**Background**

Warehouses and hospitals move goods on roll cages and dollies that people push by hand. The customer wants these carts moved by robots that work in pairs, one at each end of a cart, pressing against it without any coupling. The carts roll on their own castors and must not be altered. They are 600 to 800 mm wide and up to 1100 mm long. Their ends can be pushed between 110 mm (a dolly's deck edge) and 200 mm above the floor. This brief covers one robot; a pair is two alike.

**Goals**

- A pair moves a 300 kg cart at 1 m/s on dry indoor floors and up 5% slopes, and keeps its grip over the foot of a slope.
- With a 1100 mm cage, the robots' own path has a radius of 1.5 m or less.
- It works 6 hours between charges at an average draw of 150 W, and charges unattended at the site's 24 V points.
- It stops for people before touching them, within 2 m on the level with a cart. A touch on its front also triggers a stop.

**Constraints**

- At most 520 mm wide, 760 mm long and 900 mm high, and 100 kg.
- Ceiling cameras need a level 300 x 190 mm marker on top.
- A stop button 0.6 to 1.7 m above the floor (ISO 13850). The machine follows ISO 3691-4.
- It withstands 400 N from someone leaning on the part that pushes, and a 400 N kick on the front.
- 200 robots a year, at €12,000 each in parts and labour. Tooling is at most €30,000 in all.
- The maker is a machine builder with machining, sheet metal, welding, plastics and assembly shops. Outside firms cast, forge, mould, print, plate and make electronics.

The designer's answer:

**Pushing 300 kg with an 80 kg machine**

The two robots can only push, so the trailing one moves the cart and the leader holds a light 50 N against it. On a 5% slope a 300 kg cart needs 147 N to climb and, at 2% rolling resistance, 59 N to roll. With the leader's 50 N that makes 256 N, so I design for 260 N at the pad. The robot's own 80 kg adds 39 N to climb and 16 N to roll, which brings the tyres to about 315 N.

Each wheel gets a bought 24 V, 200 W brushless gear motor: 0.64 N m through 20:1 at 86% gives 11 N m. Two of them on 150 mm wheels give 2 x 11 / 0.075 = 293 N continuously and 533 N at their 20 N m peak. A ramp is thus climbed slightly above the rating, for its length only. At 3000 rpm the wheel turns at 150 rpm, or 1.18 m/s.

Grip is tighter than torque. A push 200 mm up tips the robot onto its nose. I estimate that for a 260 N push the tyres need a friction of 0.5 to 0.6 on the level, and about 0.6 or a little more on the slope or just after a reversal, before the nose castor has swung round. Urethane on a dry floor should give 0.6 to 0.7. So mass belongs low, and the floor plates are 15 mm steel.

**Keeping the tyres down**

Two driven wheels on one axle, with a castor ahead and one behind, let the robot turn on the spot. On a rigid frame this fails at the foot of a slope. With castor wheels 200 mm ahead and 173 mm behind, the axle hangs 200 x 0.05 x 173 / 373 = 4.6 mm clear. Sprung drives would follow the floor, but their grip is only what the springs are set to.

Instead, both drives and the tail castor stand on a rocker plate, hinged 20 mm behind the axle on two 8 mm pins of 42CrMo4 in composite bushes. The frame stands on that hinge and the nose castor. The slope turns the rocker 2.9 degrees, and buffers stop it at 4. The hinge lies inside the plate, 32.5 mm up, because the push tries to lift the tail castor with force times that height: 260 x 0.0325 = 8.5 N m.

The axle runs in two 6204 bearings in its own hub housing, so the gearbox carries torque and not the wheel's load.

**A pad that lets the robot steer**

The pad must swing relative to the robot. A pivot at the rear face would be simplest, but a robot turning 45 degrees about its axle would drag that pivot 220 x sin 45 = 156 mm sideways, and the cart with it. I put the pivot over the middle of the axle. Then the robot can turn while the cart's end stays put. The rear cover becomes a half cylinder about the same axis, with a slot for the arm, and a steel hoop on the arm keeps the slot shut.

The swing is 45 degrees each way. With a 1100 mm cage and the pads barely pressed in, the pivots lie 550 + 294 = 844 mm from the cart's middle, and the robots' path has a radius of 844 / sin 45 = 1194 mm. The swing is passive: one tension spring centres it and a magnetic sensor reads it.

Someone leaning on the pad puts 400 N x 294 mm = 118 N m into the pivot. Its two 6205 bearings stand 60 mm apart and see about 1970 N each, which is light for them.

The pad also needs give, because two robots never keep exactly the same speed. It slides 30 mm on two 16 mm rods against four springs, 13.6 N/mm together, preloaded to 20 N. At 260 N it is pressed in by 18 mm. The springs bear on a 500 N load cell, and buffers end the stroke past the cell. The worst push is 450 N on a dolly's deck at the crest of a slope, 139 mm below the rods. With bushes 70 mm apart that puts 450 x 139 / 70 / 2 = 447 N on each, against a rating of 774 N. Fully pressed, the pad stays 25 mm from the arm's mouth, a finger's gap.

**Where the battery goes**

Motors, pivot and arm fill the space between the wheels. A battery at floor level ahead of them would add at least its own 168 mm to the length, and 682 mm is already used out of 760. It therefore stands on a deck above the arm, with the control electronics on a second deck over it. The stop button must be above 600 mm anyway, so only the higher centre of mass counts against it. The pack holds 25.6 V x 40 Ah = 1024 Wh, or 6.8 hours at 150 W. Copper contacts low on one side meet the charging point, and are dead away from it.

**Seeing people, and touching them**

A bought safety laser scanner looks through a slot in the bumper, 120 mm above the floor and about 109 degrees to each side. Only the leader can brake the cart, so I hold the ramp to 0.5 m/s². From 1.18 m/s that takes 1.18² / (2 x 0.5) = 1.39 m plus the response time, inside a 2 m field, which leaves 2 - 1.39 = 0.61 m for the response. A 2.5 m field would stop the pair at the foot of a slope, where the beam meets the floor 0.12 / 0.05 = 2.4 m ahead.

The bumper floats on three acetal guides. It slides 15 mm and swivels, so a push from the front or side reaches one of two switches. After the switch trips at 2 mm, 13 mm remain. A lone robot at 0.15 m/s, slowing at 2 m/s², needs 0.15² / (2 x 2) = 5.6 mm of them. That leaves 49 ms for the response, which has to be worked out from the units chosen. With a cart the travel is too short.

**What 200 a year pays for**

Injection moulds for covers 700 mm tall would take more than the whole tooling budget. The covers and bumper are therefore laser-cut ABS, bent hot over simple forms. Only the lid, curved two ways, is vacuum formed. That asks for single curves and flat blanks everywhere else. The tyre's urethane mould and the facing's steel-rule die are small.

The frame is laser-cut and bent steel, with the holes that need accuracy finished in jigs. Housings, shafts and posts are turned, and the blocks with bearing or bush seats are milled from aluminium in few set-ups. Castors, bearings, drivers and safety units are catalogue parts.

**Wiring, building and servicing**

The motor leads run level under the centring spring, 131 to 148 mm up, with slack for the rocker, then rise through the battery deck. Deck holes are 32 mm so that plugs pass; split grommets then close round the cables. The leads of the load cell and pad switch loop above the arm, over the pivot's axis.

Drives go onto the rocker and the rocker into the base plate. Then follow pivot, arm, bumper and scanner, battery deck, battery, top deck, harness, covers, lid and finally the pad. A wheel comes off its axle sideways through an open bay, once pad, lid, covers and its skirt bracket are off. The pad comes off whole by four screws, reached through slots in its facing. Isolator, fuses and lifting eyes lie under the lid.

**Check against the brief**

- 300 kg and 5% slope: the motors' peak covers the force. Grip has almost no reserve on the slope and is to be tested. There is no ballast; what is left under the mass limit is my reserve for it.
- Grip at the foot of a slope: the rocker has the travel, 2.9 of 4 degrees. Friction is to be tested.
- Speed: met, 1.18 m/s on the level, and 1 m/s up a 5% slope, where 315 N is 7% over the motors' rating and gravity helps to brake. Downhill, above 1.5%, I limit it to 0.3 m/s and the ramp to 0.2 m/s². The inclinometer has separate safe outputs for nose down and nose up; one that told only how steep the floor is would hold the pair to 0.3 m/s uphill too. Missed is a safe warning of a crest that leads down. Slowing takes (1.18² - 0.3²) / (2 x 0.5) = 1.30 m plus the response, and must begin that far ahead of it; what tells the safety controller of the crest has to be worked out.
- Path radius: met, 1.19 m at full swing, under 1.5 m.
- Push heights 110 to 200 mm: met, also at the crest of a 5% slope. On the level the pad spans 85 to 285 mm. At the crest, with the nose castor still 10 mm down, its face rises by (294 - 20) x 10 / 220 = 12 mm, which puts its edge at 85 + 12 = 97 mm. An edge 100 mm up would rise to 112 mm, and the leader could lose a low deck that it is braking.
- 6 hours: 6.8 by calculation with a new pack, to be tested with an aged pack. At 80% of its capacity it gives only 5.5, so it must be replaced at 88%, or be larger. Unattended charging is to be tested. It takes 29.2 V and a resistor at the pilot contact; whether the site's 24 V points have both is still to be asked of the customer. If not, the points must be fitted with them.
- Stop within 2 m: 1.39 m plus response, to be tested.
- Touch on the front: met up to 226 mm above the floor, missed higher up, where the shell senses nothing. It needs a pressure-sensitive safety skin above the bumper, wired to the same stop. How the skin is fixed to the leaning shell, clear of the bumper's travel, has to be worked out, and its price is open. With a cart the ramp is longer than the bumper's travel, so the scanner must do the work.
- Size: met, 452 mm wide, 682 mm long and 777 mm high over the stop button, under 520, 760 and 900 mm.
- Mass: met, about 80 kg of 100 kg.
- Marker and stop button: the marker is met, 300 x 190 mm on the lid's flat top, and so is the button's height, 750 mm within 600 to 1700 mm. Missed is the yellow background of ISO 13850: the lid is black, and needs a yellow ring round the button.
- Leaning on the pad: missed with the present rod bushes, and to be tested with stronger ones. The pivot holds, but the nose lifts until the rocker meets its buffers, and the tail castor may briefly see about 740 N. That is 740 / 9.81 = 75 kg, so the castor is a type rated 80 kg; a 40 kg one would carry nearly twice its rating. The margin is thin, so the 740 N must be confirmed from the measured centre of mass. The front rod bushes see 400 x 198 / 70 / 2 = 566 N each, and more than their rated 774 N if the load is at the pad's corner, where it also twists the rods with 400 x 0.12 = 48 N m. How that twist divides between the four bushes has to be worked out; then a stronger type, and the block that holds it, can be sized for the corner load.
- Kick: I estimate that the bumper's upper band gives 3 mm; to be tested.
- ISO 3691-4: to be assessed, with the performance level of each safety function, before release.
- Cost and tooling: not costed; both have to be priced against €12,000 and €30,000. Bent sheet covers, catalogue units and the small number of moulds serve them.

The model that follows does not yet have the crest warning, the safety skin, the stronger rod bushes and the yellow ring that I ask for under speed, touch, leaning and stop button. All four must be in before the robot is released.

design.py (build123d, millimetres) builds the pieces and their assembly, and ends with product, the parts list, where each made piece names the folder of its shop programs. Its other words: bodies: what moves as one, the first standing still; joins: how the copies of a body hold; joints: a tree, each at 0 in the pose drawn; stops: copies that meet at the end of a range; couples: gears, screws, belts and cables; followers: pushed along until they touch; rolls: how it runs on the floor; springs: their two ends; cables: drawn only; order: each copy with the way it comes from, and how far; show: about six seconds of the product at work; along: threaded on before the wire is fixed; carries: the load of its use; yearly: how many are made in a year; spec: the ratings, loads, sizes and flows of such a product; drives: what moves each axis; unit: two parts of one bought reducer or screw; tolerances: datums, sizes and fits that matter, by piece. Part 1 of 4:

FILE: design.py
"""Cart transport robot, one of a pair. The two press their pads against opposite ends of a roll cage or dolly and walk it along.

The origin lies on the floor under the middle of the drive axle. X runs from the nose to the pad, Z is up, the left side is -Y.
"""

import math
from functools import cache

from build123d import *


# Covers
HEIGHT = 750
BODY_R = 220  # the rear is a half cylinder about the pad's pivot, the nose a leaning one
WALL, LID_T = 3, 4
SKIRT_Z = 28
SKIRT_NOTCH = (85, 14)  # half angle and radius; one at each wheel
RIM_Z = 728
NOSE_X = -52  # the nose's axis at the rim
NOSE_LEAN = 10
SEAM_X, SEAM_GAP = -25, 0.6
COVER_SCREW_X = (SEAM_X - 12.5, SEAM_X + 12.5)  # nose shell, rear cover
NOTCH_X, NOTCH_Z, NOTCH_CORNER = -165, 229, 10  # the nose shell ends here, and leaves the bumper room to move
LENS_H, LENS_ARC = 20, 71  # arcs are half angles
LED_H, LED_T = 10, 3
RECESS_Z, RECESS_H, RECESS_R, RECESS_X = 138, 174, 195, 18
WINDOW_CORNER = 6
ARM_SLOT_H, ARM_SLOT_ARC, LINER_ARC = 50, 75, 80  # at full swing the arm stays a finger's 25 from the slot's end, ISO 13854
LINER_END = round(math.sqrt((BODY_R - WALL) ** 2 - RECESS_X**2) - 0.15, 1)
LID_STRAIGHT, LID_FLAT_R, LID_SLOPE, LID_H = 55, 178, 13, 21
MARKER_X, MARKER_L, MARKER_W, MARKER_T = -25, 300, 190, 0.5
STOP_X, PANEL_HOLE, LID_HOLE = 155, 16.2, 9.5
STOP_SEAT, STOP_PANEL = 25, 3  # spot face under the lid and the wall that it leaves: the stop button takes a panel of 1 to 3.5
LID_BUSH = (6.4, 8, 14, 1)  # bore, diameter, flange and its thickness: steel takes the screw's preload, and the lid can grow
COVER_BUSH, COVER_HOLE = (4.4, 6, 11, 1), 7  # the same under the covers' screws
REST_ANGLES, REST_W, REST_L = (-45, 0, 45), 30, 80  # fingers of both decks, which back the nose shell and the rear cover
TRIM_WALL, TRIM_BACK, TRIM_GRIP = 2, 4, 8  # rubber edge trim on each finger
ON_LID = HEIGHT + 0.1  # over the marker's adhesive and the stop button's gasket
BUTTONS = dict(reset=(10, -130), release=(45, -130), power=(80, -130))  # flush in the lid, well clear of the cart
SIGNAL_BUTTON = dict(barrel=16, head=18, cap=12, thread_l=15, depth=26, tab_x=4)  # 3 A
POWER_BUTTON = dict(barrel=19, head=22, cap=14.5, thread_l=16, depth=30, tab_x=4.75)  # 5 A, as the branch's fuse
POWER_HOLE, BUTTON_TAB = 19.2, 7
CONTACT_X, CONTACT_Z, CONTACT_L, CONTACT_H, CONTACT_T = (-85, -137), 62, 30, 24, 3
SENSE_X, SENSE_Z, SENSE_D = sum(CONTACT_X) / 2, 92, 12  # the pilot contact, by which the battery knows its dock
LID_SCREWS = [(x, s * y) for x, y in ((150, 55), (-125, 140)) for s in (-1, 1)]  # from above; isolator, fuses and lifting eyes lie under the lid
PILLARS, PILLAR_THREAD = [*LID_SCREWS, (MARKER_X, 0)], 14  # the last only props the lid's middle

# Bumper
BUMPER_X, BUMPER_R, BUMPER_T, BUMPER_TOP, BUMPER_ARC = -160, 228, 4, 226, 82.5
SCAN_Z, SCAN_SLOT_H, SCAN_SLOT_ARC, BUMPER_CORNER = 120, 16, 69.5, 6
LEDGE_R, LEDGE_ARC = 190, 80
SHELF_R, SHELF_Z = 209, SCAN_Z + SCAN_SLOT_H / 2  # stiffens the slot's upper edge
BRACE_ANGLE, BRACE_R = 45, (130, 160)  # two braces carry the upper band; their columns stand behind the scanner's fan
# It slides back on its front guide and swivels about it, so that a push from any side reaches a switch. It backs up the scanner, and stops a lone robot at the creep speed of 0.15 m/s.
BUMPER_TRAVEL, BUMPER_SWIVEL, SWITCH_TRAVEL = 15, 2.5, 18  # the switches are never the stop
CARRIER_Z, CARRIER_T, CARRIER_BAR, CARRIER_END = 74, 10, -295, -120
GUIDES = [(-333, 0), (-135, -152), (-135, 152)]  # far apart, so that a push at the top edge does not cock it
GUIDE_D, GUIDE_NECK, GUIDE_GAP, GUIDE_BORE, SHOULDER_L = 60, 14, CARRIER_T + 1, 8.2, 50
BUMPER_SPRING = dict(wire=1.5, outer=16, active_coils=9, free_length=54, fitted_length=42, ends="closed")  # 1.9 N/mm
ANCHOR_X, ANCHOR_Y, ANCHOR_H, ANCHOR_HOLES = -220, 124, 48, [(10, -6), (10, 6)]
SPRING_TONGUE, SPRING_PILOT = 10, 16  # inside each spring; they meet as the stop of a corner's travel
SWITCH_X, SWITCH_Y, SWITCH_SIZE, PLUNGER_OUT, SWITCH_HOLES = -242, 148, (48, 20, 18), 20, [(40, -5), (40, 5)]
PUSH_Z, BUMPER_SEAT_X = CARRIER_Z + CARRIER_T / 2, ANCHOR_X - BUMPER_SPRING["fitted_length"]

# Frame
BASE_Z, BASE_T, BASE_R, BASE_STRAIGHT = 25, 15, 213, 150  # a thick floor plate keeps the tyres loaded and the centre of mass low
BASE_TOP = BASE_Z + BASE_T
SHEET, HAT_T, STRAP_T, DECK_T = 3, 4, 4, 4  # bend radii equal the thickness
WHEEL_BAY, BAY_Y = 158, 142  # open to the side, so that a wheel comes off its axle and drops out
EAR_X, EAR_GAP = -160, 0.5  # from here to the wheel's bay the plate backs the shell, under the charging contacts
POST_X, POST_Y, POST_D, POST_L, POST_AF = 90, 145, 20, 290, 17
POST_STUD, THREAD_DEPTH = (2.5, 16), 18  # relief and length of the stud; depth of blind M8 threads
POST_FLATS = (50, 20)  # height and length of the round posts' spanner flats
POSTS = [(sx * POST_X, sy * POST_Y) for sx in (1, -1) for sy in (-1, 1)]
REAR_CORNERS, FRONT_CORNERS = POSTS[:2], POSTS[2:]  # under the battery deck only the front ones stand, clear of the arm's sweep
DECK_Z, DECK_R, DECK_STRAIGHT = BASE_TOP + POST_L, 200, 110
DECK_TOP = DECK_Z + DECK_T
UPPER_Z, UPPER_R, UPPER_STRAIGHT = DECK_TOP + POST_L, 190, 50
UPPER_TOP = UPPER_Z + DECK_T
PILLAR_L, SPACER_H, STAND_H = HEIGHT - LID_T - UPPER_TOP, CARRIER_Z - BASE_TOP, PUSH_Z - SWITCH_SIZE[2] / 2 - BASE_TOP
WASHER_T = SHOULDER_L - SPACER_H - GUIDE_GAP
TAB_W, TAB_H, TAB_HOLE_Z, SKIRT_HOLES = 50, 38, 27, [(-96, 198), (88, 180)]

# Rocker
# Both drives and the tail castor stand on one plate, hinged just behind the axle. No spring takes weight off the tyres, and the foot of a slope does not lift them.
ROCKER_X, ROCKER_Z, ROCKER_TILT = 20, BASE_Z + BASE_T / 2, 4  # a 5% slope takes 2.9 degrees
ROCKER_FRONT, ROCKER_Y, ROCKER_GAP, ROCKER_FRONT_GAP = -103, 121, 1.4, 3
ROCKER_PIN, ROCKER_BUSH, BUSH_SEAT = (8, 30), (10, 9.5, 15, 1), 12  # the bush's diameter, length, flange and wall; depth of its hole
PIN_PRESS, PIN_LEAD, PIN_DRAW = 0.01, 0.5, (5, 8)  # m6 in a reamed hole, whose mouth is chamfered; the thread that draws it out again
PIN_JOURNAL = (ROCKER_PIN[0] - 0.02, 11)  # diameter and length of the end that runs: f7, as an ISO 3547 bush asks
KEEPER_X, KEEPER_WASHER, KEEPER_THREAD = ROCKER_X - 8, (4.3, 12, 1), 9  # a washer overlaps each pin's end, so that it cannot walk out
ROCKER_REACH, ROCKER_BUFFER = 60, (20, 5)  # its buffers hang under the pivot's bridge, this far ahead of the hinge and behind it

# Wheel drives. Their pieces have Z along the axle, outward, and Y up.
WHEEL_D, WHEEL_W, TRACK = 150, 40, 330
CORE_D, DISH_D, DISH = 136, 120, 15
RIM_GROOVES, RIM_ROOT, RIM_PEGS, PEG_D, PEG_DEPTH = ((6, 11), (29, 34)), 132, 8, 8, 4  # the tyre fills these grooves and holes
AXLE_D, SLIP, KEY_W, KEY_DEPTH, KEYWAY_TOP = 20, 0.02, 6, 3.5, 12.8  # DIN 6885 keys
AXLE_KEYS = ((-34, 32), (63, 20))  # middle and length, at the gearbox and at the wheel
AXLE_IN, AXLE_OUT, COLLAR_D, COLLAR_W = 56, 76, 26, 6
WHEEL_BEARING = (20, 47, 14)  # 6204-2RS
WHEEL_CAP = (9, 32, 6)  # bore, diameter, thickness
JOURNAL_PRESS = 0.01  # inner rings are pressed on, k5; outer rings slide into H7 seats
SLEEVE_D, SLEEVE_L, SEAL_D, SEAL_W = 25, 12, 40, 7
BRACKET_Y, BRACKET_T, BRACKET_L, BRACKET_H = 111, 16, 200, 70
BRACKET_BOLT_X, BRACKET_DOWEL_X, PILOT_D, BRACKET_CORNER = 40, (56, -62), 56, 3
DOWEL_D, DOWEL_L, DOWEL_HOLE, DOWEL_SLOT = 6, 24, 12, (12, 10)  # one stands in a reamed hole, the other in a slot of this length and depth
HUB_FLANGE_D, HUB_D, HUB_L, HUB_SPIGOT, HUB_PCD, FLANGE_T = 90, 62, 45, 9, 76, 10
HUB_FLATS, HUB_COUNTERBORE = 68, (11, 6)  # flange and screws keep clear of the rocker's hinge
HUB_BEARING_Z, AXLE_SEATS = -3, 2 * WHEEL_BEARING[2] + SLEEVE_L
HUB_CLIP = (49.5, HUB_BEARING_Z - 1.95, HUB_BEARING_Z - 0.1)  # DIN 472 groove: diameter, from, to
GEARBOX_T, GEARBOX_R, GEARBOX_HOLES = 45, 34, [(-88, -22), (-88, 22)]
OUTPUT_GEARS, INPUT_GEARS = (30, 7.5), (23.75, 4.75)  # pitch radii of wheel and pinion: 4:1 and 5:1
MOTOR_W, MOTOR_L, BRAKE_L, ENCODER_L = 60, 75, 30, 22
AXLE_Z, CLUSTER_X, MOTOR_X = WHEEL_D / 2, -sum(OUTPUT_GEARS), -sum(OUTPUT_GEARS + INPUT_GEARS)

# Castors
NOSE_CASTOR = dict(x=-230, d=75, w=25, h=100, trail=30, hub=32, axle=8, sheet=2.5, race=(50, 9), crown=11.5, plate=(77, 67, 2.5), holes=(61.5, 51.5))
TAIL_CASTOR = dict(x=150, d=50, w=20, h=70, trail=23, hub=25, axle=6, sheet=2, race=(40, 8), crown=10, plate=(60, 60, 2), holes=(48, 48))
NOSE_ROOM, TAIL_ROOM = 72, 52  # radii in which they swivel
NOSE_HAT_Y, NOSE_FEET = 76, [(NOSE_CASTOR["x"] + x, y) for x in (-24, 24) for y in (-99, 99)]
TAIL_HAT_Y, TAIL_FEET = 56, [(TAIL_CASTOR["x"] + x, y) for x in (-20, 20) for y in (-79, 79)]

# Pad pivot
SWING = 45
BRIDGE_Z, BRIDGE_T, BRIDGE_W, BRIDGE_BORE, BRIDGE_CORNER = 120, 10, 96, 60, 5
BRIDGE_X, BRIDGE_Y, BRIDGE_END_W, BRIDGE_EDGE = (-50, 80), 132, 54, 10  # its posts, the width of each end, and what lies beyond a post
BRIDGE_POSTS, BRIDGE_POST_L = [(x, s * BRIDGE_Y) for x in BRIDGE_X for s in (-1, 1)], BRIDGE_Z - BASE_TOP
BRIDGE_TOP = BRIDGE_Z + BRIDGE_T
REAR_POSTS, REAR_POST_L = [(ROCKER_X, s * BRIDGE_Y) for s in (-1, 1)], DECK_Z - BRIDGE_TOP  # they stand on the bridge, beside the pivot, and end the swing
ROCKER_BUFFERS = [(ROCKER_X + sx * ROCKER_REACH, sy * (BRACKET_Y - BRACKET_T / 2)) for sx in (-1, 1) for sy in (-1, 1)]
BRACKET_BOLTS = [(sx * BRACKET_BOLT_X, sy * (BRACKET_Y - BRACKET_T / 2)) for sx in (-1, 1) for sy in (-1, 1)]
PIVOT_BEARING, PIVOT_BEARING_Z = (25, 52, 15), (126, 186)  # 6205-2RS
PIVOT_SLEEVE_L, PIVOT_TOP = PIVOT_BEARING_Z[1] - PIVOT_BEARING_Z[0] - PIVOT_BEARING[2], PIVOT_BEARING_Z[1] + PIVOT_BEARING[2]
PIVOT_SPACER = (46, PIVOT_BEARING[1] - 0.2, PIVOT_SLEEVE_L - 0.1)
PIVOT_CLIP = (55, PIVOT_TOP - BRIDGE_TOP + 0.1, PIVOT_TOP - BRIDGE_TOP + 2.25)  # DIN 472 groove
PIVOT_FLANGE_D, PIVOT_D, PIVOT_L, PIVOT_PCD = 96, 66, 77, 82
SHAFT_FLANGE_D, SHAFT_FLANGE_T, SHAFT_PCD, SHAFT_PILOT, SHAFT_END_Z = 70, 7, 56, 20, 110.5
SHOULDER_D, SHAFT_RELIEF, MAGNET_SEAT = 31, (22.6, 3), (6.1, 3)
ANGLE_BOARD, ANGLE_HOLES, ANGLE_PLUG_Y, STANDOFF_L, BOARD_T = (30, 88), [(0, -38), (0, 38)], 20, 12, 1.6
PIN_AF, PIN_NECK, PIN_THREAD, ARM_PIN, FIXED_PIN = 13, 8, 14, (-50, 0), (-145, 0)
STOP_RING_D, STOP_RING_H = 28, 30

# Arm and pad
ARM_Z, ARM_W, ARM_H, ARM_FRONT = 237, 130, 44, 223
PAD_Z, PAD_W, PAD_H, PAD_CORNER = 185, 240, 200, 10  # low enough to keep a 110 mm deck when the nose dips over a crest
PAD_T, BACKING_T, FACING_T = 6, 2, 8
RIB_W, RIB_H = 24, 180
STROKE = 30
FINGER_GAP = 25  # ISO 13854: what is left between pad and arm at the end of the stroke
PAD_X = ARM_FRONT + FINGER_GAP + STROKE  # at rest; a cart presses it in by about 18
SHUTTER_R, SHUTTER_T, SHUTTER_H, SHUTTER_ARC = RECESS_R - WALL - 2, 3, ARM_SLOT_H + 12, 155  # a hoop that turns with the arm and keeps its slot shut
SHUTTER_TAB, SHUTTER_SCREW_X = (216, 40), (192, 208)  # end and height of the tabs on the arm's sides
ARM_REAR, ARM_T, ARM_COVER_T, ARM_FLOOR = -101, 4, 2, ARM_Z - ARM_H / 2
ROD_D, ROD_Y, ROD_SOCKET = 16, 42, 20
ROD_SEAT = ROD_D + 0.1  # the rods line up in their bushes before they are screwed tight
BUSH_D, BUSH_L, BUSH_SPAN, BUSH_ROOT, BUSH_GROOVE = 28, 37, 26.5, 26.6, 1.6
BUSH_PITCH, BLOCK_WALL = 70, 23  # two bushes on each rod: 450 N on a low deck at a crest puts 447 N on each
BLOCK_X, BLOCK_L, BLOCK_W, BLOCK_H, BLOCK_BOLTS = 131.5, BUSH_PITCH + BLOCK_WALL, 120, ARM_H - 2 * ARM_T, (BUSH_PITCH, 32)
BLOCK_SPINE, BLOCK_ROOT, BLOCK_BEVEL = 32, 8.5, 3  # the bevel clears the arm's bends
BLOCK_CORNER, BLOCK_THREADS, COVER_THREAD, PAD_THREAD = 4, (12, 15), 10, 16  # threads for the buffers and the floor's screws
BUFFER_D, BUFFER_L = 20, 12
PLATE_W, PLATE_H, PLATE_T, POCKET, SPRING_Y = 112, 26, 14, 4, (-ROD_Y, -18, 18, ROD_Y)
PAD_SPRING = dict(wire=2, outer=20, active_coils=8, free_length=63.5, fitted_length=62, ends="closed")  # 3.4 N/mm
POCKET_D = PAD_SPRING["outer"] + 1
CELL_L, CELL_W, CELL_T, CELL_BLOCK, CELL_COUNTERBORE, CELL_BOLT_Y = 64, 51, 13, (22, 60, 4), (11, 7), 12
PAD_CARRIER_W, PAD_CARRIER_H, PAD_BOLTS, PAD_STUDS = 116, 32, (40, 18), (190, 150)
KEY_SLOT = 15  # through facing and backing, over the pad's screws
CROSSHEAD_X = BLOCK_X - BLOCK_L / 2 - BUFFER_L
PAD_CARRIER_X = BLOCK_X + BLOCK_L / 2 + BUFFER_L + STROKE
SEAT_X = CROSSHEAD_X - 2 * (PLATE_T - POCKET) - PAD_SPRING["fitted_length"]
CELL_BLOCK_X = SEAT_X - CELL_L - CELL_BLOCK[0] / 2
ARM_COVER_SCREWS = [(x, s * y) for x, y in ((BLOCK_X + BUSH_PITCH / 2, BLOCK_BOLTS[1] / 2), (CELL_BLOCK_X, 23)) for s in (-1, 1)]
CELL_X = SEAT_X - CELL_L / 2
ARM_GROMMET, ARM_HOLE = (CELL_X, 43), 16  # the bare hole passes the load cell's plug
PAD_SWITCH, PAD_SWITCH_GAP, PAD_SWITCH_SET = (12, 45), 1.5, 3  # it looks down on the crosshead, and is set along a slot
PAD_SWITCH_TRIP = 1.5  # it lets go after this much of the stroke, at 41 N, under the 50 N that a pad keeps on a cart
PAD_SWITCH_X, PAD_SWITCH_Z = CROSSHEAD_X - PAD_SWITCH_TRIP, ARM_Z + PLATE_H / 2 + PAD_SWITCH_GAP
SHAFT_THREAD = (PIVOT_BEARING_Z[0] - ARM_FLOOR - 1, PIVOT_BEARING_Z[0] - ARM_FLOOR - 9)  # M25 x 1.5
SPRING_Z = (BRIDGE_TOP + ARM_FLOOR) / 2
PIN_GROOVE, PIN_TIP = 22, 3
PIN_L, SPRING_POST_L = (reach + PIN_GROOVE / 2 + PIN_TIP for reach in (ARM_FLOOR - SPRING_Z, SPRING_Z - BASE_TOP))
ROD_L, RODS, PAD_CARRIER_L = PAD_CARRIER_X + ROD_SOCKET - CROSSHEAD_X, [(-ROD_Y, 0), (ROD_Y, 0)], PAD_X - PAD_CARRIER_X
ROD_COUNTERBORE = (15, PAD_CARRIER_L - ROD_SOCKET - 10)
CENTRING_SPRING = dict(wire=2, outer=20, active_coils=20, free_length=75, fitted_length=math.dist(FIXED_PIN, ARM_PIN) + PIN_NECK, ends="hooks")  # lengths inside the hooks; 67 N and 3 N m at the stop

# Electrics
BATTERY, MAT_T, STRAP_W = (168, 260, 210), 6, 80
BATTERY_Z = DECK_TOP + 0.7 * MAT_T  # the strap squeezes the mat
BATTERY_SOCKETS = dict(main=(62, 116, 24, 16), charge=(62, 84, 20, 14), data=(62, 64, 12, 10))  # keyed and shrouded; toward the rear cover, where the battery slides out
STRAP_SCREWS, KEY_HOLE = [(x, y) for x in (-25, 25) for y in (-150, 150)], 12  # a long key reaches them through the top deck
CLEAT_HOLES = [(19, -35), (19, 35)]
SCANNER_X, SCANNER_W, SCANNER_PLANE, SCANNER_HOLES = -315, 106, 50, [(-14, 16), (14, 16)]
SCANNER_Z = SCAN_Z + SCANNER_PLANE  # it hangs head down, so that its plug lies above the castor
CRADLE_Z, CRADLE_W, CRADLE_HOLES = NOSE_CASTOR["h"] + HAT_T, 38, [(0, -38), (0, 38)]
DRIVERS, DRIVER_HOLES = [(-160, -115), (-160, 115)], [(0, -52), (0, 52)]
CONTACTOR_AT, CONTACTOR_HOLES = (-258, 30), [(-27, 0), (27, 0)]
MINUS_BAR, PRECHARGE_AT, CHOPPER_AT, BAR_HOLES = (-222, -105), (-262, -35), (-222, 100), [(0, -30), (0, 30)]  # on the battery deck
FUSE_BOX, ISOLATOR_AT, CHARGE_AT, TILT_AT = (-148, 72), (8, 106), (118, 96), (52, -122)  # on the top deck
DECK_HOLE, GROMMET_HEAD = 32, 1.6  # the bare hole passes the largest plug, 12 x 24; a split grommet then closes round the cables
DECK_GROMMETS = dict(left_motor=(-135, 38), right_motor=(-135, -38), sense=(-172, 0), safety=(-212, 0))
UPPER_GROMMETS = dict(battery=(62, 100), supply=(-186, 80), drive=(-205, 42), stop=(-132, 0), sense=DECK_GROMMETS["sense"], safety=DECK_GROMMETS["safety"])
BUNDLES = {  # inside of the cable tie, bore of the grommet, and the holes that take them
    "Large": (14.4, 15, ("left_motor", "right_motor", "battery")), "Medium": (12, 12.5, ("drive", "safety")), "Small": (10.2, 10.5, ("sense", "supply", "stop")),
}
CLIP_X, CLIP_Z = -64, (290, 440, 590)  # the charge leads run up the inside of the nose shell
COMPUTER_AT, COMPUTER_HOLES = (74, -12), [(x, y) for x in (-56, 56) for y in (-45, 45)]
BOARD_AT, BOARD, BOARD_HOLES = (-70, 65), (110, 80), [(x, y) for x in (-50, 50) for y in (-35, 35)]
BOARD_PLUGS = dict(supply=(-38, 32), light=(-20, 32), can=(0, 32), computer=(26, 32), cell=(-34, -32), angle=(-6, -32), status=(24, -32), battery=(46, 13))
RAIL_AT, RAIL_L, RAIL_HOLES = (-95, -75), 210, [(-99, 0), (99, 0)]  # top-hat rail EN 60715, 35 x 7.5
RADIO_X, SAFETY_X, RELAY_X, BUFFER_X, CONVERTER_X = -171, -125, -79, -50, -19

# Fasteners: pitch, clearance hole, hexagon socket, nut across flats
PITCH = {3: 0.5, 4: 0.7, 5: 0.8, 6: 1, 8: 1.25}
CLEAR = {3: 3.4, 4: 4.5, 5: 5.5, 6: 6.6, 8: 9}
SOCKET = {3: 2.5, 4: 3, 5: 4, 6: 5, 8: 6}
LOW_SOCKET = {4: 2.5, 5: 3, 6: 4, 8: 5}  # of button and countersunk heads
FLATS = {5: 8, 6: 10, 8: 13}
CAP, BUTTON, SUNK, SUNK_HEAD = "ISO4762", "ISO7380", "ISO10642", 13.5
SCREWS = {
    "Hub screw": (CAP, 6, 35), "Gearbox screw": (CAP, 6, 30), "Nose castor bolt": (CAP, 8, 20), "Tail castor bolt": (BUTTON, 6, 16),
    "Bridge screw": (CAP, 8, 25), "Pivot screw": (CAP, 6, 20), "Cell block screw": (CAP, 6, 45),
    "Anchor screw": (CAP, 5, 60), "Switch screw": (CAP, 5, 60), "Lid screw, nylon patch": (BUTTON, 6, 16),
    "Angle board screw, nylon patch": (CAP, 3, 6), "Control board screw, nylon patch": (CAP, 3, 6),
    "Nose shell screw, nylon patch": (BUTTON, 4, 8), "Rear cover screw, nylon patch": (BUTTON, 4, 8),
    "Wheel screw, thread lock": (CAP, 8, 25), "Drive bracket screw, thread lock": (BUTTON, 8, 30), "Castor bracket screw, thread lock": (CAP, 6, 16),
    "Arm screw, thread lock": (BUTTON, 6, 10), "Bush block screw, thread lock": (CAP, 6, 16), "Arm cover screw, thread lock": (BUTTON, 5, 10),
    "Rod screw, thread lock": (CAP, 8, 25), "Seat screw, thread lock": (CAP, 8, 25), "Cell screw, thread lock": (CAP, 8, 35),
    "Pad screw, thread lock": (SUNK, 6, 20), "Cradle screw, thread lock": (CAP, 5, 10), "Scanner screw, thread lock": (CAP, 5, 10),
    "Skirt bracket screw, thread lock": (CAP, 5, 10), "Post screw, thread lock": (BUTTON, 8, 30),
    "Spring pin screw, thread lock": (BUTTON, 6, 16), "Spring post screw, thread lock": (BUTTON, 6, 25), "Deck screw, thread lock": (SUNK, 6, 16), "Shutter screw, thread lock": (BUTTON, 5, 8),
    "Pillar screw, thread lock": (BUTTON, 6, 12), "Cleat screw, thread lock": (CAP, 4, 8), "Strap screw, thread lock": (CAP, 4, 8),
    "Driver screw, thread lock": (CAP, 4, 8), "Contactor screw, thread lock": (CAP, 4, 8), "Terminal screw, thread lock": (CAP, 4, 8),
    "Computer screw, thread lock": (CAP, 4, 8), "Rail screw, thread lock": (CAP, 4, 6), "Keeper screw, thread lock": (BUTTON, 4, 8),
}

UP, DOWN, NOSEWARD, PADWARD, LEFT, RIGHT = (0, 0, 1), (0, 0, -1), (-1, 0, 0), (1, 0, 0), (0, -1, 0), (0, 1, 0)
SIDES, CENTRE, LEAD_IN = (-1, 1), (0, 0), 0.5
ON, UNDER = (Align.CENTER, Align.CENTER, Align.MIN), (Align.CENTER, Align.CENTER, Align.MAX)
AHEAD, BEHIND = (Align.MAX, Align.CENTER, Align.MIN), (Align.MIN, Align.CENTER, Align.MIN)


def turned(*corners):
    """Half section of a round piece. A corner is (diameter, z) or (diameter, z, chamfer)."""
    points = [Vector(c[0] / 2, c[1]) for c in corners]
    outline = []
    for k, (corner, p) in enumerate(zip(corners, points)):
        beside = (points[k - 1], points[(k + 1) % len(points)])
        outline += [p + (q - p).normalized() * corner[2] for q in beside] if len(corner) > 2 else [p]
    return Plane.XZ * Face(Wire.make_polygon(outline))


def folded(plane, thickness, *corners):
    """Section of a bent sheet that lies left of the corners' line. A corner is (u, v) or (u, v, inside radius)."""
    points = [Vector(c[:2]) for c in corners]
    ways = [(b - a).normalized() for a, b in zip(points, points[1:])]
    near, far, radii = [], [], []
    for corner, p, a, b in zip(corners, points, [ways[0], *ways], [*ways, ways[-1]]):
        q = p + Vector(-a.Y - b.Y, a.X + b.X) * (thickness / (1 + a.dot(b)))
        near.append(p)
        far.append(q)
        inside, turn = corner[2] if len(corner) > 2 else thickness, a.cross(b).Z
        if abs(turn) > 1e-6:
            radii += [(p, inside + thickness * (turn > 0)), (q, inside + thickness * (turn < 0))]
    face = Face(Wire.make_polygon(near + far[::-1]))
    for p, radius in radii:
        face = face.fillet_2d(radius, [face.vertices().sort_by_distance(p)[0]])
    return plane * face


def sector(inner, outer, half_angle, z=0, facing=0, x=0):
    """Part of a ring, level at z, about the direction 'facing'."""
    ends = [Vector(1, 0).rotate(Axis.Z, facing + k * half_angle) for k in (-1, 0, 1)]
    arcs = [Edge.make_three_point_arc(*(e * r for e in ends)) for r in (inner, outer)]
    sides = [Edge.make_line(e * inner, e * outer) for e in ends[::2]]
    return Pos(x, 0, z) * Face(Wire(arcs + sides))


def hexagon(flats):
    return Face(Wire.make_polygon([Vector(flats / math.sqrt(3), 0).rotate(Axis.Z, 60 * k) for k in range(6)]))


def tapped(d, depth):
    """A blind thread that goes down from z = 0, with the drill's run-out below it."""
    core = round(d - PITCH[d] + 0.01, 1)
    return Solid.revolve(turned((0, 0), (d, 0), (d, -depth), (core, -depth), (core, -depth - 3 * PITCH[d]), (0, -depth - 3 * PITCH[d])), 360, Axis.Z)


def at(point, way=UP):
    """A place whose Z points that way."""
    return Plane(point, x_dir=RIGHT if abs(way[0]) > 0.9 else PADWARD, z_dir=way).location


def spread(centres, holes, z=0):
    """The same holes about each centre."""
    return [(cx + x, cy + y, z) for cx, cy in centres for x, y in holes]


def grid(along, across):
    return [(sx * along / 2, sy * across / 2) for sx in SIDES for sy in SIDES]


def bolt_circle(d):
    return grid(d / math.sqrt(2), d / math.sqrt(2))


def pair(x, y):
    return [(x, -y), (x, y)]


NOSE_AXIS = Plane((NOSE_X, 0, RIM_Z), x_dir=LEFT, z_dir=Vector(UP).rotate(Axis.Y, NOSE_LEAN)).location * Rot(0, 0, 90)


# Covers: satin black ABS sheet, cut flat and bent hot over a form. They keep the robot's own origin.


def nose_sheet(radius, thickness, room):
    """What a room holds of the leaning half cylinder and its flat sides, as a sheet with square edges."""
    arc = Edge.make_three_point_arc((0, radius), Vector(radius, 0).rotate(Axis.Z, 135), (-radius, 0))
    with BuildPart() as sheet:
        for edge in (arc, Edge.make_line((0, radius), (BODY_R, radius))):
            skin = (NOSE_AXIS * Pos(0, 0, -HEIGHT - 50) * Face.extrude(edge, (0, 0, HEIGHT + 150))) & room
            for face in skin.faces() if skin else []:
                add(Solid.thicken(face, -math.copysign(thickness, face.normal_at().Y)))
        mirror(about=Plane.XZ)
    return sheet.part


def light_band(low, high, half_angle):
    """The room between two heights, over an arc of the nose."""
    wedge = NOSE_AXIS * Solid.extrude(sector(100, BODY_R + 20, half_angle, -150, 180), (0, 0, 300))
    return (wedge & Pos(0, 0, low) * Solid.make_box(1000, 1000, high - low, Plane((-500, -500, 0)))).solid()


def cover_screw_places(x):
    return [(x, s * BODY_R, z + TAB_HOLE_Z) for s in SIDES for z in (BASE_TOP, DECK_Z, UPPER_Z)]


CONTACTS = [*[(x, CONTACT_Z) for x in CONTACT_X], (SENSE_X, SENSE_Z)]


def make_nose_shell():
    with BuildPart() as kept:
        with Locations((SEAM_X - SEAM_GAP / 2, 0, SKIRT_Z)):
            Box(500, 500, RIM_Z - SKIRT_Z, align=AHEAD)
        with Locations((NOTCH_X, 0, 0)):
            Box(500, 500, NOTCH_Z, align=AHEAD, mode=Mode.SUBTRACT)
        fillet(kept.edges().filter_by(Axis.Y).filter_by_position(Axis.Z, NOTCH_Z - 1, NOTCH_Z + 1).sort_by(Axis.X)[-1], NOTCH_CORNER)
        add(light_band(RIM_Z - LENS_H, RIM_Z + 1, LENS_ARC), mode=Mode.SUBTRACT)
    with BuildPart() as shell:
        add(nose_sheet(BODY_R, WALL, kept.part))
        with Locations(*[at(p, RIGHT) for p in cover_screw_places(COVER_SCREW_X[0])]):
            Hole(COVER_HOLE / 2, 2 * WALL)  # oversize, as the plastic grows more than the frame
        with Locations(*[at((x, BODY_R, z), RIGHT) for x, z in CONTACTS]):
            Hole(CLEAR[5] / 2, 2 * WALL)
    return shell.part


def make_light_lens():
    return nose_sheet(BODY_R, WALL, light_band(RIM_Z - LENS_H, RIM_Z, LENS_ARC))


def make_rear_cover():
    with BuildPart() as cover:
        extrude(sector(BODY_R - WALL, BODY_R, 90, SKIRT_Z), RIM_Z - SKIRT_Z, UP)
        with Locations(*[(0, s * (BODY_R - WALL / 2), SKIRT_Z) for s in SIDES]):
            Box(-SEAM_X - SEAM_GAP / 2, WALL, RIM_Z - SKIRT_Z, align=AHEAD)
        window = math.degrees(math.acos(RECESS_X / BODY_R))
        extrude(sector(RECESS_R, BODY_R + 1, window, RECESS_Z), RECESS_H, UP, mode=Mode.SUBTRACT)
        fillet(cover.edges().filter_by(GeomType.LINE).filter_by(lambda e: e.length < 2 * WALL and e.center().X > RECESS_X / 2), WINDOW_CORNER)
        with Locations(*[at(p, RIGHT) for p in cover_screw_places(COVER_SCREW_X[1])]):
            Hole(COVER_HOLE / 2, 2 * WALL)
        with Locations(*[Rot(0, 0, s * SKIRT_NOTCH[0]) * at((BODY_R, 0, SKIRT_Z), PADWARD) for s in SIDES]):
            Hole(SKIRT_NOTCH[1], 2 * WALL)
    return cover.part


def make_recess_liner():
    with BuildPart() as liner:
        with BuildSketch() as section:
            for r, x, mode in ((RECESS_R, RECESS_X, Mode.ADD), (RECESS_R - WALL, RECESS_X - WALL, Mode.SUBTRACT)):
                add(liner_outline(r, x, WALL if mode == Mode.ADD else 2 * WALL), mode=mode)
            with Locations((RECESS_X - WALL, 0)):
                Rectangle(BODY_R, 2 * LINER_END, align=(Align.MIN, Align.CENTER), mode=Mode.INTERSECT)
        extrude(section.sketch, RECESS_H)
        extrude(sector(RECESS_R - 10, RECESS_R + 10, ARM_SLOT_ARC, ARM_Z - RECESS_Z - ARM_SLOT_H / 2), ARM_SLOT_H, UP, mode=Mode.SUBTRACT)
    return liner.part


def liner_outline(radius, wall_x, bend):
    """All that lies ahead of one face of the liner: its arc, a short flat, and the bend into each end wall."""
    touch = Vector(radius, 0).rotate(Axis.Z, LINER_ARC)
    corner_y = touch.Y + (touch.X - wall_x) / math.tan(math.radians(LINER_ARC))
    with BuildSketch() as ahead:
        with BuildLine():
            ThreePointArc((touch.X, -touch.Y), (radius, 0), touch)
            for s in SIDES:
                FilletPolyline((touch.X, s * touch.Y), (wall_x, s * corner_y), (wall_x, s * BODY_R), radius=bend)
            Polyline((wall_x, BODY_R), (0, BODY_R), (0, -BODY_R), (wall_x, -BODY_R))
        make_face()
    return ahead.sketch


def make_recess_sill():
    with BuildPart() as sill:  # floor and ceiling of the recess
        extrude(sector(RECESS_R - WALL, BODY_R - WALL, 86), WALL, UP)
    return sill.part


def lid_body(inset):
    """The lid as a solid, smaller all round by 'inset', and running on below its rim."""
    skin = [(BODY_R + 0.7, -LID_H - 10), (BODY_R - 0.5, -LID_SLOPE, 4), (LID_FLAT_R, 0, 30), (0, 0)]
    with BuildSketch(Plane.YZ) as half:
        Polygon(*[corner[:2] for corner in skin], (0, skin[0][1]), align=None)
        for x, z, radius in skin[1:3]:
            fillet(half.vertices().sort_by_distance((x, z, 0))[0], radius + LID_T)
        if inset:
            add(folded(Plane.XY, inset, *[(x, z, *[r + LID_T - inset for r in rest]) for x, z, *rest in skin]), mode=Mode.SUBTRACT)
    with BuildPart() as body:
        revolve(Rot(0, 0, 180) * half.sketch, Axis.Z, 180)
        extrude(half.sketch + mirror(half.sketch, Plane.XZ, mode=Mode.PRIVATE), LID_STRAIGHT, NOSEWARD)
        revolve(Pos(-LID_STRAIGHT, 0) * half.sketch, Axis((-LID_STRAIGHT, 0, 0), UP), 180)
    return body.part


def make_lid():
    with BuildPart() as lid:
        add(lid_body(0))
        add(lid_body(LID_T), mode=Mode.SUBTRACT)
        split(bisect_by=Plane.XY.offset(-LID_H), keep=Keep.TOP)
        with Locations((STOP_X, 0), BUTTONS["reset"], BUTTONS["release"]):
            Hole(PANEL_HOLE / 2, 2 * LID_T)
        with Locations(BUTTONS["power"]):
            Hole(POWER_HOLE / 2, 2 * LID_T)
        with Locations((STOP_X, 0, -STOP_PANEL)):
            Cylinder(STOP_SEAT / 2, LID_T, align=UNDER, mode=Mode.SUBTRACT)
        with Locations(*LID_SCREWS):
            Hole(LID_HOLE / 2, 2 * LID_T)
    return lid.part


def make_lid_pillar():
    with BuildPart() as pillar:
        extrude(hexagon(POST_AF), PILLAR_L, UP)
        with Locations(at((0, 0, 0), DOWN), at((0, 0, PILLAR_L))):
            add(tapped(6, PILLAR_THREAD), mode=Mode.SUBTRACT)
    return pillar.part


def make_marker():
    with BuildPart() as marker:  # the cameras' pattern is printed on it
        with BuildSketch():
            RectangleRounded(MARKER_L, MARKER_W, 4)
        extrude(amount=MARKER_T)
    return marker.part


def make_charging_contact():
    with BuildPart() as contact:
        with BuildSketch():
            RectangleRounded(CONTACT_L, CONTACT_H, 4)
        extrude(amount=CONTACT_T)
        Hole(2.5)  # for a clinch stud
    return contact.part


def make_pilot_contact():
    return make_ring(5, SENSE_D, CONTACT_T)  # for a clinch stud


# Bumper: about the middle of its arc


def make_bumper():
    with BuildPart() as bumper:
        extrude(sector(BUMPER_R - BUMPER_T, BUMPER_R, BUMPER_ARC, 0, 180), BUMPER_TOP - SKIRT_Z, UP)
        extrude(sector(LEDGE_R, BUMPER_R + 1, SCAN_SLOT_ARC, SCAN_Z - SKIRT_Z - SCAN_SLOT_H / 2, 180), SCAN_SLOT_H, UP, mode=Mode.SUBTRACT)
        fillet(bumper.edges().filter_by(GeomType.LINE).filter_by(lambda e: e.length < 2 * BUMPER_T), BUMPER_CORNER)
    return bumper.part


def make_bumper_ledge():
    with BuildPart() as ledge:  # slides in under the nose shell
        extrude(sector(LEDGE_R, BUMPER_R - BUMPER_T, LEDGE_ARC, 0, 180), BUMPER_T, UP)
    return ledge.part


def make_bumper_shelf():
    with BuildPart() as shelf:
        extrude(sector(SHELF_R, BUMPER_R - BUMPER_T, LEDGE_ARC, 0, 180), BUMPER_T, UP)
    return shelf.part


def make_bumper_brace():
    (back, column), skin = BRACE_R, BUMPER_R - BUMPER_T - 0.1
    foot, sill, shelf, ledge = CARRIER_Z + CARRIER_T, SCAN_Z - SCAN_SLOT_H / 2, SHELF_Z + BUMPER_T, BUMPER_TOP - BUMPER_T
    with BuildPart() as brace:  # X runs outward and Y up: it stands on the carrier, and reaches round the slot to the upper band
        with BuildSketch() as side:
            Polygon((back, foot), (skin, foot), (skin, sill), (column, sill), (column, shelf), (skin, shelf), (skin, ledge), (LEDGE_R, ledge), (back, shelf + 20), align=None)
            fillet(side.vertices().filter_by_position(Axis.X, column - 1, column + 1), BUMPER_CORNER)
        extrude(amount=CARRIER_T)
    return brace.part


def make_bumper_carrier():
    (pin_x, _), _, (guide_x, guide_y) = GUIDES
    side = guide_y + GUIDE_NECK / 2 + round((guide_x - pin_x) * math.tan(math.radians(BUMPER_SWIVEL)))  # the rear guides' necks end the swivel
    edge = [(CARRIER_BAR, 92), (BUMPER_SEAT_X, 92), (BUMPER_SEAT_X, side), (CARRIER_END, side), (CARRIER_END, 196), (-185, 206), (-198, BUMPER_R), (BUMPER_R, BUMPER_R)]
    with BuildPart() as carrier:
        with BuildSketch() as plan:
            Circle(BUMPER_R - BUMPER_T)
            with Locations((-BUMPER_X, 0)):
                Polygon(*[(x, -y) for x, y in edge], *edge[::-1], align=None, mode=Mode.SUBTRACT)
            fillet(plan.vertices().filter_by_position(Axis.Y, -210, 210), 4)
            with Locations(*pair(BUMPER_SEAT_X - BUMPER_X + SPRING_TONGUE / 2, ANCHOR_Y)):
                Rectangle(SPRING_TONGUE, 8)  # tongues that locate the springs
            with Locations((pin_x - BUMPER_X - BUMPER_TRAVEL / 2, 0)):
                SlotCenterToCenter(BUMPER_TRAVEL, GUIDE_NECK + 0.4, mode=Mode.SUBTRACT)
        extrude(amount=CARRIER_T)
    return carrier.part


def make_bumper_spacer():
    top = SPACER_H + GUIDE_GAP
    with BuildPart() as spacer:  # the carrier glides on it
        revolve(turned((GUIDE_BORE, 0), (GUIDE_D, 0, 0.5), (GUIDE_D, SPACER_H, 0.5), (GUIDE_NECK, SPACER_H), (GUIDE_NECK, top, 0.5), (GUIDE_BORE, top)), Axis.Z)
    return spacer.part


def make_bumper_washer():
    return make_ring(GUIDE_BORE, GUIDE_D, WASHER_T)  # it keeps the carrier down


def make_spring_anchor():
    with BuildPart() as anchor:
        Box(20, 24, ANCHOR_H, align=BEHIND)
        fillet(anchor.edges().filter_by(Axis.Z), 2)
        with Locations(at((0, 0, PUSH_Z - BASE_TOP), NOSEWARD)):
            Cylinder(6.2, SPRING_PILOT, align=ON)
        chamfer(anchor.edges().group_by(Axis.X)[0], 1)
        with Locations(*ANCHOR_HOLES):
            Hole(CLEAR[5] / 2)
    return anchor.part


def make_switch_stand():
    with BuildPart() as stand:
        Box(*SWITCH_SIZE[:2], STAND_H, align=BEHIND)
        with Locations(*SWITCH_HOLES):
            Hole(CLEAR[5] / 2)
    return stand.part


def make_spring(outer, wire, fitted_length, **_):
    with BuildPart() as spring:
        Cylinder(outer / 2, fitted_length, align=ON)
        Hole(outer / 2 - wire)
    return spring.part


def make_bumper_spring():
    return make_spring(**BUMPER_SPRING)


def make_pad_spring():
    return make_spring(**PAD_SPRING)


def make_centring_spring():
    return make_spring(**CENTRING_SPRING)


# Frame

DOWELS = [(-s * x, s * (BRACKET_Y - BRACKET_T / 2)) for s in SIDES for x in BRACKET_DOWEL_X]
SKIRT_SCREWS = [(x, s * y) for s in SIDES for x, y in SKIRT_HOLES]
ANCHORS, SWITCHES = pair(ANCHOR_X, ANCHOR_Y), pair(SWITCH_X, SWITCH_Y)
LOWER_BOX_SCREWS, UPPER_BOX_SCREWS = spread([MINUS_BAR, PRECHARGE_AT, CHOPPER_AT], BAR_HOLES), spread([FUSE_BOX, ISOLATOR_AT, CHARGE_AT, TILT_AT], BAR_HOLES)
CLEAT_SCREWS = [(s * (BATTERY[0] / 2 + x), y) for s in SIDES for x, y in CLEAT_HOLES]


def make_base_plate():
    with BuildPart() as base:  # a fork: its two arms pass between the wheels and the rocker
        with BuildSketch() as plan:
            with Locations((-BASE_STRAIGHT / 2, 0)):
                SlotCenterToCenter(BASE_STRAIGHT, 2 * BASE_R)
            with Locations((EAR_X, 0)):
                Rectangle(-EAR_X, 2 * (BODY_R - WALL - EAR_GAP), align=(Align.MIN, Align.CENTER))
            with Locations(*pair(0, BAY_Y + WHEEL_W + 5)):
                RectangleRounded(WHEEL_BAY, 2 * WHEEL_W + 10, 6, mode=Mode.SUBTRACT)
            fillet(plan.vertices().filter_by(lambda v: abs(v.Y) > TRACK / 2 and abs(v.X) < POST_X), 4)
            with Locations((NOSE_CASTOR["x"], 0)):
                Circle(NOSE_ROOM, mode=Mode.SUBTRACT)
            with Locations((ROCKER_FRONT - ROCKER_FRONT_GAP, 0)):
                RectangleRounded(2 * BASE_R, 2 * (ROCKER_Y + ROCKER_GAP), 8, align=(Align.MIN, Align.CENTER), mode=Mode.SUBTRACT)
            fillet(plan.vertices().group_by(Axis.X)[-1], 4)
        extrude(amount=BASE_T)
        holes = {
            CLEAR[8]: FRONT_CORNERS + BRIDGE_POSTS,
            CLEAR[6]: [FIXED_PIN],
            6: NOSE_FEET + GUIDES,  # M6
            5: SKIRT_SCREWS + spread(ANCHORS, ANCHOR_HOLES) + spread(SWITCHES, SWITCH_HOLES),
        }
        for d, places in holes.items():
            with Locations(*places):
                Hole(d / 2)
        with Locations(*[at((ROCKER_X, s * BAY_Y, BASE_T / 2), (0, s, 0)) for s in SIDES]):
            CounterSinkHole(ROCKER_PIN[0] / 2, ROCKER_PIN[0] / 2 + PIN_LEAD, BAY_Y - ROCKER_Y, 90)  # reamed for the hinge's pins
        with Locations(*[at((KEEPER_X, s * BAY_Y, BASE_T / 2), (0, s, 0)) for s in SIDES]):
            add(tapped(4, KEEPER_THREAD), mode=Mode.SUBTRACT)
    return base.part


def make_rocker_plate():
    with BuildPart() as rocker:
        with BuildSketch() as plan:
            Circle(BASE_R)
            with Locations((ROCKER_FRONT, 0)):
                Rectangle(2 * BASE_R, 2 * ROCKER_Y, align=(Align.MIN, Align.CENTER), mode=Mode.INTERSECT)
            with Locations((TAIL_CASTOR["x"] + BASE_R / 2, 0)):
                SlotCenterToCenter(BASE_R, 2 * TAIL_ROOM, mode=Mode.SUBTRACT)
            fillet(plan.vertices().filter_by(lambda v: abs(v.X - TAIL_CASTOR["x"]) > 1 and abs(v.Y) > 1), 6)
        extrude(amount=BASE_T)
        for d, places in ((CLEAR[8], BRACKET_BOLTS), (6, TAIL_FEET + DOWELS)):  # M6, and reamed for the dowels
            with Locations(*places):
                Hole(d / 2)
        with Locations(*[at((ROCKER_X, s * ROCKER_Y, BASE_T / 2), (0, s, 0)) for s in SIDES]):
            CounterSinkHole(ROCKER_BUSH[0] / 2, ROCKER_BUSH[0] / 2 + ROCKER_BUSH[3], BUSH_SEAT, 90)  # reamed for the hinge's bushes; the chamfer clears the bend of their flange
    return rocker.part


def make_rocker_pin():
    (d, length), (free, journal) = ROCKER_PIN, PIN_JOURNAL
    with BuildPart() as pin:
        revolve(turned((0, 0), (free, 0, 0.8), (free, journal), (d + PIN_PRESS, journal + 1), (d + PIN_PRESS, length, 0.3), (0, length)), Axis.Z)
        with Locations((0, 0, length)):
            add(tapped(*PIN_DRAW), mode=Mode.SUBTRACT)
    return pin.part


def cover_rests(deck_z):
    """Where a deck's fingers meet the inside of the rear cover and of the nose shell, with X outward."""
    inside, lean = BODY_R - WALL, math.radians(NOSE_LEAN)
    nose_x = NOSE_X - (RIM_Z - deck_z - DECK_T / 2) * math.tan(lean)
    rear = [Rot(0, 0, turn) * Pos(inside, 0) for turn in REST_ANGLES]
    return rear + [Pos(nose_x - p.position.X / math.cos(lean), p.position.Y) * Rot(0, 0, 180 - turn) for p, turn in zip(rear, REST_ANGLES)]


def deck(z, radius, straight, holes):
    """A steel deck with fingers that back the covers, and a tab at each side, bent up for their screws."""
    side = BODY_R - WALL
    with BuildPart() as plate:
        with BuildSketch():
            with Locations((-straight / 2, 0)):
                SlotCenterToCenter(straight, 2 * radius)
            with Locations(*[p * Pos(-TRIM_BACK, 0) for p in cover_rests(z)]):
                RectangleRounded(REST_L, REST_W, 2, align=(Align.MAX, Align.CENTER))
        extrude(amount=DECK_T)
        extrude(folded(Plane.YZ.offset(SEAM_X), DECK_T, (-side, TAB_H), (-side, 0), (side, 0), (side, TAB_H)), TAB_W / 2, both=True)
        with Locations(*[at((x, 0, TAB_HOLE_Z), RIGHT) for x in COVER_SCREW_X]):
            Hole(2, BODY_R)  # M4
        for d, places in holes.items():
            with Locations(*places):
                Hole(d / 2, 2 * DECK_T)
    return plate.part

def make_battery_deck():
    with BuildPart() as plate:
        add(deck(DECK_Z, DECK_R, DECK_STRAIGHT, {
            DECK_HOLE: DECK_GROMMETS.values(),
            CLEAR[8]: POSTS,
            4: STRAP_SCREWS + CLEAT_SCREWS + spread([CONTACTOR_AT], CONTACTOR_HOLES) + spread(DRIVERS, DRIVER_HOLES) + LOWER_BOX_SCREWS,
        }))
        with Locations(*spread([CENTRE], REAR_POSTS, DECK_T)):
            CounterSinkHole(CLEAR[6] / 2, SUNK_HEAD / 2, 2 * DECK_T, 90)  # flush, under the battery's strap
    return plate.part


def make_top_deck():
    return deck(UPPER_Z, UPPER_R, UPPER_STRAIGHT, {
        DECK_HOLE: UPPER_GROMMETS.values(),
        CLEAR[8]: POSTS,
        KEY_HOLE: STRAP_SCREWS,
        CLEAR[6]: PILLARS,
        4: spread([COMPUTER_AT], COMPUTER_HOLES) + spread([RAIL_AT], RAIL_HOLES) + UPPER_BOX_SCREWS,
        3: spread([BOARD_AT], BOARD_HOLES),
    })


def round_post(length, top_thread):
    with BuildPart() as post:
        revolve(turned((0, 0), (POST_D, 0, 0.5), (POST_D, length, 0.5), (0, length)), Axis.Z)
        for place, d in ((at((0, 0, 0), DOWN), 8), (at((0, 0, length)), top_thread)):
            with Locations(place):
                add(tapped(d, THREAD_DEPTH), mode=Mode.SUBTRACT)
        with Locations(*[at((0, s * POST_AF / 2, POST_FLATS[0]), (0, s, 0)) for s in SIDES]):
            Box(POST_D, POST_FLATS[1], POST_D, align=ON, mode=Mode.SUBTRACT)
    return post.part


def make_lower_post():
    return round_post(POST_L, 8)


def make_rear_post():
    return round_post(REAR_POST_L, 6)


def make_bridge_post():
    with BuildPart() as post:
        extrude(hexagon(POST_AF), BRIDGE_POST_L, UP)
        with Locations(at((0, 0, 0), DOWN), at((0, 0, BRIDGE_POST_L))):
            add(tapped(8, THREAD_DEPTH), mode=Mode.SUBTRACT)
    return post.part


def make_upper_post():
    relief, stud = POST_STUD
    with BuildPart() as post:
        extrude(hexagon(POST_AF), POST_L, UP)
        revolve(turned((0, 0), (6.2, 0), (6.2, -relief), (8, -relief), (8, -stud, 0.9), (0, -stud)), Axis.Z)  # M8 stud, with its relief
        with Locations((0, 0, POST_L)):
            add(tapped(8, THREAD_DEPTH + 2), mode=Mode.SUBTRACT)
    return post.part


def make_right_skirt_bracket():
    side, inner = BODY_R - WALL, (TRACK + WHEEL_W) / 2 + 4
    outer = side - 2 * DECK_T - 2
    with BuildPart() as bracket:  # it bridges the wheel's bay, and its tab takes the covers' lowest screws
        with BuildSketch() as foot:
            Polygon((-106, outer), (-106, inner), (76, inner), (80, 171), (98, 171), (98, 189), (76, 200), (50, outer), align=None)
            fillet(foot.vertices(), 3)
            with Locations(*SKIRT_HOLES):
                Circle(CLEAR[5] / 2, mode=Mode.SUBTRACT)
        extrude(amount=DECK_T)
        extrude(folded(Plane.YZ.offset(SEAM_X), DECK_T, (inner, 0), (side, 0), (side, TAB_H)), TAB_W / 2, both=True)
        with Locations(*[at((x, side, TAB_HOLE_Z), RIGHT) for x in COVER_SCREW_X]):
            Hole(2, 2 * DECK_T)  # M4
    return bracket.part


def make_left_skirt_bracket():
    with BuildPart() as bracket:
        add(mirror(make_right_skirt_bracket(), Plane.XZ, mode=Mode.PRIVATE))
    return bracket.part


def hat_section(thickness, half_width, height, foot):
    """Across Y: two feet on z = 0 and a bridge whose underside lies at that height."""
    return folded(Plane.YZ, thickness, (-foot, 0), (-half_width, 0), (-half_width, height), (half_width, height), (half_width, 0), (foot, 0))


def make_nose_castor_bracket():
    with BuildPart() as bracket:
        extrude(hat_section(HAT_T, NOSE_HAT_Y, NOSE_CASTOR["h"] - BASE_TOP, NOSE_HAT_Y + 34), 41, both=True)
        with Locations(*grid(*NOSE_CASTOR["holes"])):
            Hole(CLEAR[8] / 2)
        with Locations(*[(x - NOSE_CASTOR["x"], y) for x, y in NOSE_FEET]):
            Hole(CLEAR[6] / 2)
        with Locations(*CRADLE_HOLES):
            Hole(2.5)  # M5
    return bracket.part


def make_tail_castor_bracket():
    with BuildPart() as bracket:
        extrude(hat_section(HAT_T, TAIL_HAT_Y, TAIL_CASTOR["h"] - BASE_TOP, TAIL_HAT_Y + 34), 33, both=True)
        with Locations(*grid(*TAIL_CASTOR["holes"]), *[(x - TAIL_CASTOR["x"], y) for x, y in TAIL_FEET]):
            Hole(CLEAR[6] / 2)
    return bracket.part


def make_scanner_cradle():
    side, half, reach = SCANNER_W / 2 + SHEET, CRADLE_W / 2, SCANNER_X - NOSE_CASTOR["x"]
    (slot_x, z), (pivot_x, _) = SCANNER_HOLES
    level = SCANNER_Z - z - CRADLE_Z
    top, under, tip = level + 13, level - 13, reach + slot_x - 12
    with BuildPart() as cradle:  # it stands on the castor's bracket, behind the scanner's fan
        extrude(folded(Plane.YZ, SHEET, (-side, top), (-side, 0), (side, 0), (side, top)), -tip, both=True)
        with BuildSketch(Plane.XZ) as cheek:
            Polygon((-half, -1), (half, -1), (half, under), (-half, top), (tip, top), (tip, under), (-50, under), (-half, 22), align=None)
            fillet(cheek.vertices().filter_by_position(Axis.Y, 1, top + 1), 4)
            with Locations((reach + pivot_x, level)):
                Circle(CLEAR[5] / 2, mode=Mode.SUBTRACT)
            with Locations((reach + slot_x, level)):
                SlotCenterToCenter(3, CLEAR[5], rotation=90, mode=Mode.SUBTRACT)  # sets the beam level
        extrude(amount=side, both=True, mode=Mode.INTERSECT)
        with Locations(*CRADLE_HOLES):
            Hole(CLEAR[5] / 2)
    return cradle.part


def make_battery_strap():
    with BuildPart() as strap:
        extrude(hat_section(STRAP_T, BATTERY[1] / 2 + 1, BATTERY_Z + BATTERY[2] - DECK_TOP, STRAP_SCREWS[1][1] + 10), STRAP_W / 2, both=True)
        with Locations(*STRAP_SCREWS):
            Hole(CLEAR[4] / 2)
    return strap.part


def make_battery_cleat():
    with BuildPart() as cleat:
        extrude(folded(Plane.XZ, SHEET, (0.5, 28), (0.5, 0), (28, 0)), 50, both=True)
        with BuildSketch():
            with Locations(*CLEAT_HOLES):
                SlotCenterToCenter(4, CLEAR[4])  # it is pushed up to the battery
        extrude(amount=SHEET, mode=Mode.SUBTRACT)
    return cleat.part


def make_battery_mat():
    with BuildPart() as mat:
        with BuildSketch():
            RectangleRounded(BATTERY[0] - 8, BATTERY[1] - 12, 8)
        extrude(amount=MAT_T)
    return mat.part




def make_drive_bracket():
    foot = BASE_TOP - AXLE_Z
    with BuildPart() as bracket:  # its top meets the rocker's buffers
        with BuildSketch():
            with Locations((0, foot + BRACKET_H / 2)):
                RectangleRounded(BRACKET_L, BRACKET_H, BRACKET_CORNER)
            Circle(PILOT_D / 2, mode=Mode.SUBTRACT)  # centres the hub housing and the gearbox
        extrude(amount=-BRACKET_T)
        chamfer(bracket.edges().filter_by(GeomType.CIRCLE).filter_by(lambda e: e.radius > 10), LEAD_IN)
        with Locations(*bolt_circle(HUB_PCD), *GEARBOX_HOLES):
            Hole(CLEAR[6] / 2)
        with Locations(*[at((s * BRACKET_BOLT_X, foot, -BRACKET_T / 2), LEFT) for s in SIDES]):
            add(tapped(8, THREAD_DEPTH), mode=Mode.SUBTRACT)
        hole, slot = (at((x, foot, -BRACKET_T / 2), LEFT) for x in BRACKET_DOWEL_X)
        with Locations(hole):
            Hole(DOWEL_D / 2, DOWEL_HOLE)
        with BuildSketch(slot):
            SlotOverall(DOWEL_SLOT[0], DOWEL_D)
        extrude(amount=-DOWEL_SLOT[1], mode=Mode.SUBTRACT)
    return bracket.part


def bearing_housing(spigot_d, spigot, flange_d, body_d, length, pcd, bore):
    """A flanged housing whose flange seats on z = 0. 'bore' runs from the body's end back to the spigot's."""
    with BuildPart() as housing:
        outside = [(spigot_d - 0.03, -spigot, 0.5), (spigot_d - 0.03, 0), (flange_d, 0, 0.5), (flange_d, FLANGE_T, 0.5), (body_d, FLANGE_T), (body_d, length, 1)]
        revolve(turned(*outside, *bore), Axis.Z)
        with Locations(*bolt_circle(pcd)):
            Hole(CLEAR[6] / 2)
    return housing.part


def hub_blank():
    _, seat, wide = WHEEL_BEARING
    shoulder, (root, near, far) = HUB_BEARING_Z + 2 * wide + SLEEVE_L, HUB_CLIP
    groove = [(seat, far), (root, far), (root, near), (seat, near)]
    return bearing_housing(PILOT_D, HUB_SPIGOT, HUB_FLANGE_D, HUB_D, HUB_L, HUB_PCD, [(SEAL_D, HUB_L, 0.5), (SEAL_D, shoulder), (seat, shoulder), *groove, (seat, -HUB_SPIGOT, 0.5)])


def make_hub_housing():
    with BuildPart() as housing:
        add(hub_blank())
        Box(2 * HUB_FLANGE_D, HUB_FLATS, 3 * HUB_L, mode=Mode.INTERSECT)
        with Locations(*spread([CENTRE], bolt_circle(HUB_PCD), FLANGE_T - HUB_COUNTERBORE[1])):
            Cylinder(HUB_COUNTERBORE[0] / 2, FLANGE_T, align=ON, mode=Mode.SUBTRACT)
    return housing.part


def make_axle():
    seats, tight, free = AXLE_SEATS, AXLE_D + JOURNAL_PRESS, AXLE_D - SLIP
    with BuildPart() as axle:
        inner_end = [(0, -AXLE_IN), (free, -AXLE_IN, 1), (free, -COLLAR_W), (COLLAR_D, -COLLAR_W, 0.5)]
        revolve(turned(*inner_end, (COLLAR_D, 0, 0.5), (tight, 0), (tight, seats), (free, seats + 1), (free, AXLE_OUT, 1), (0, AXLE_OUT)), Axis.Z)
        with BuildSketch(Plane.YZ.offset(AXLE_D / 2 - KEY_DEPTH)):
            for middle, length in AXLE_KEYS:
                with Locations((0, middle)):
                    SlotOverall(length, KEY_W, rotation=90)
        extrude(amount=KEY_W, mode=Mode.SUBTRACT)
        with Locations((0, 0, AXLE_OUT)):
            add(tapped(8, THREAD_DEPTH + 3), mode=Mode.SUBTRACT)
    return axle.part


def sleeve(bore, outside, length):
    with BuildPart() as ring:
        revolve(turned((bore, 0, 0.3), (outside, 0, 0.5), (outside, length, 0.5), (bore, length, 0.3)), Axis.Z)
    return ring.part


def make_axle_sleeve():
    return sleeve(AXLE_D + 0.1, SLEEVE_D, SLEEVE_L)  # between the bearings, and under the seal's lip


def make_wheel_cap():
    return sleeve(*WHEEL_CAP)  # clamps wheel, sleeves and inner rings against the axle's collar


def rim():
    """The core's grooved rim, from its inner side outward."""
    return [(CORE_D, 0), *[corner for low, high in RIM_GROOVES for corner in ((CORE_D, low), (RIM_ROOT, low), (RIM_ROOT, high), (CORE_D, high))], (CORE_D, WHEEL_W)]
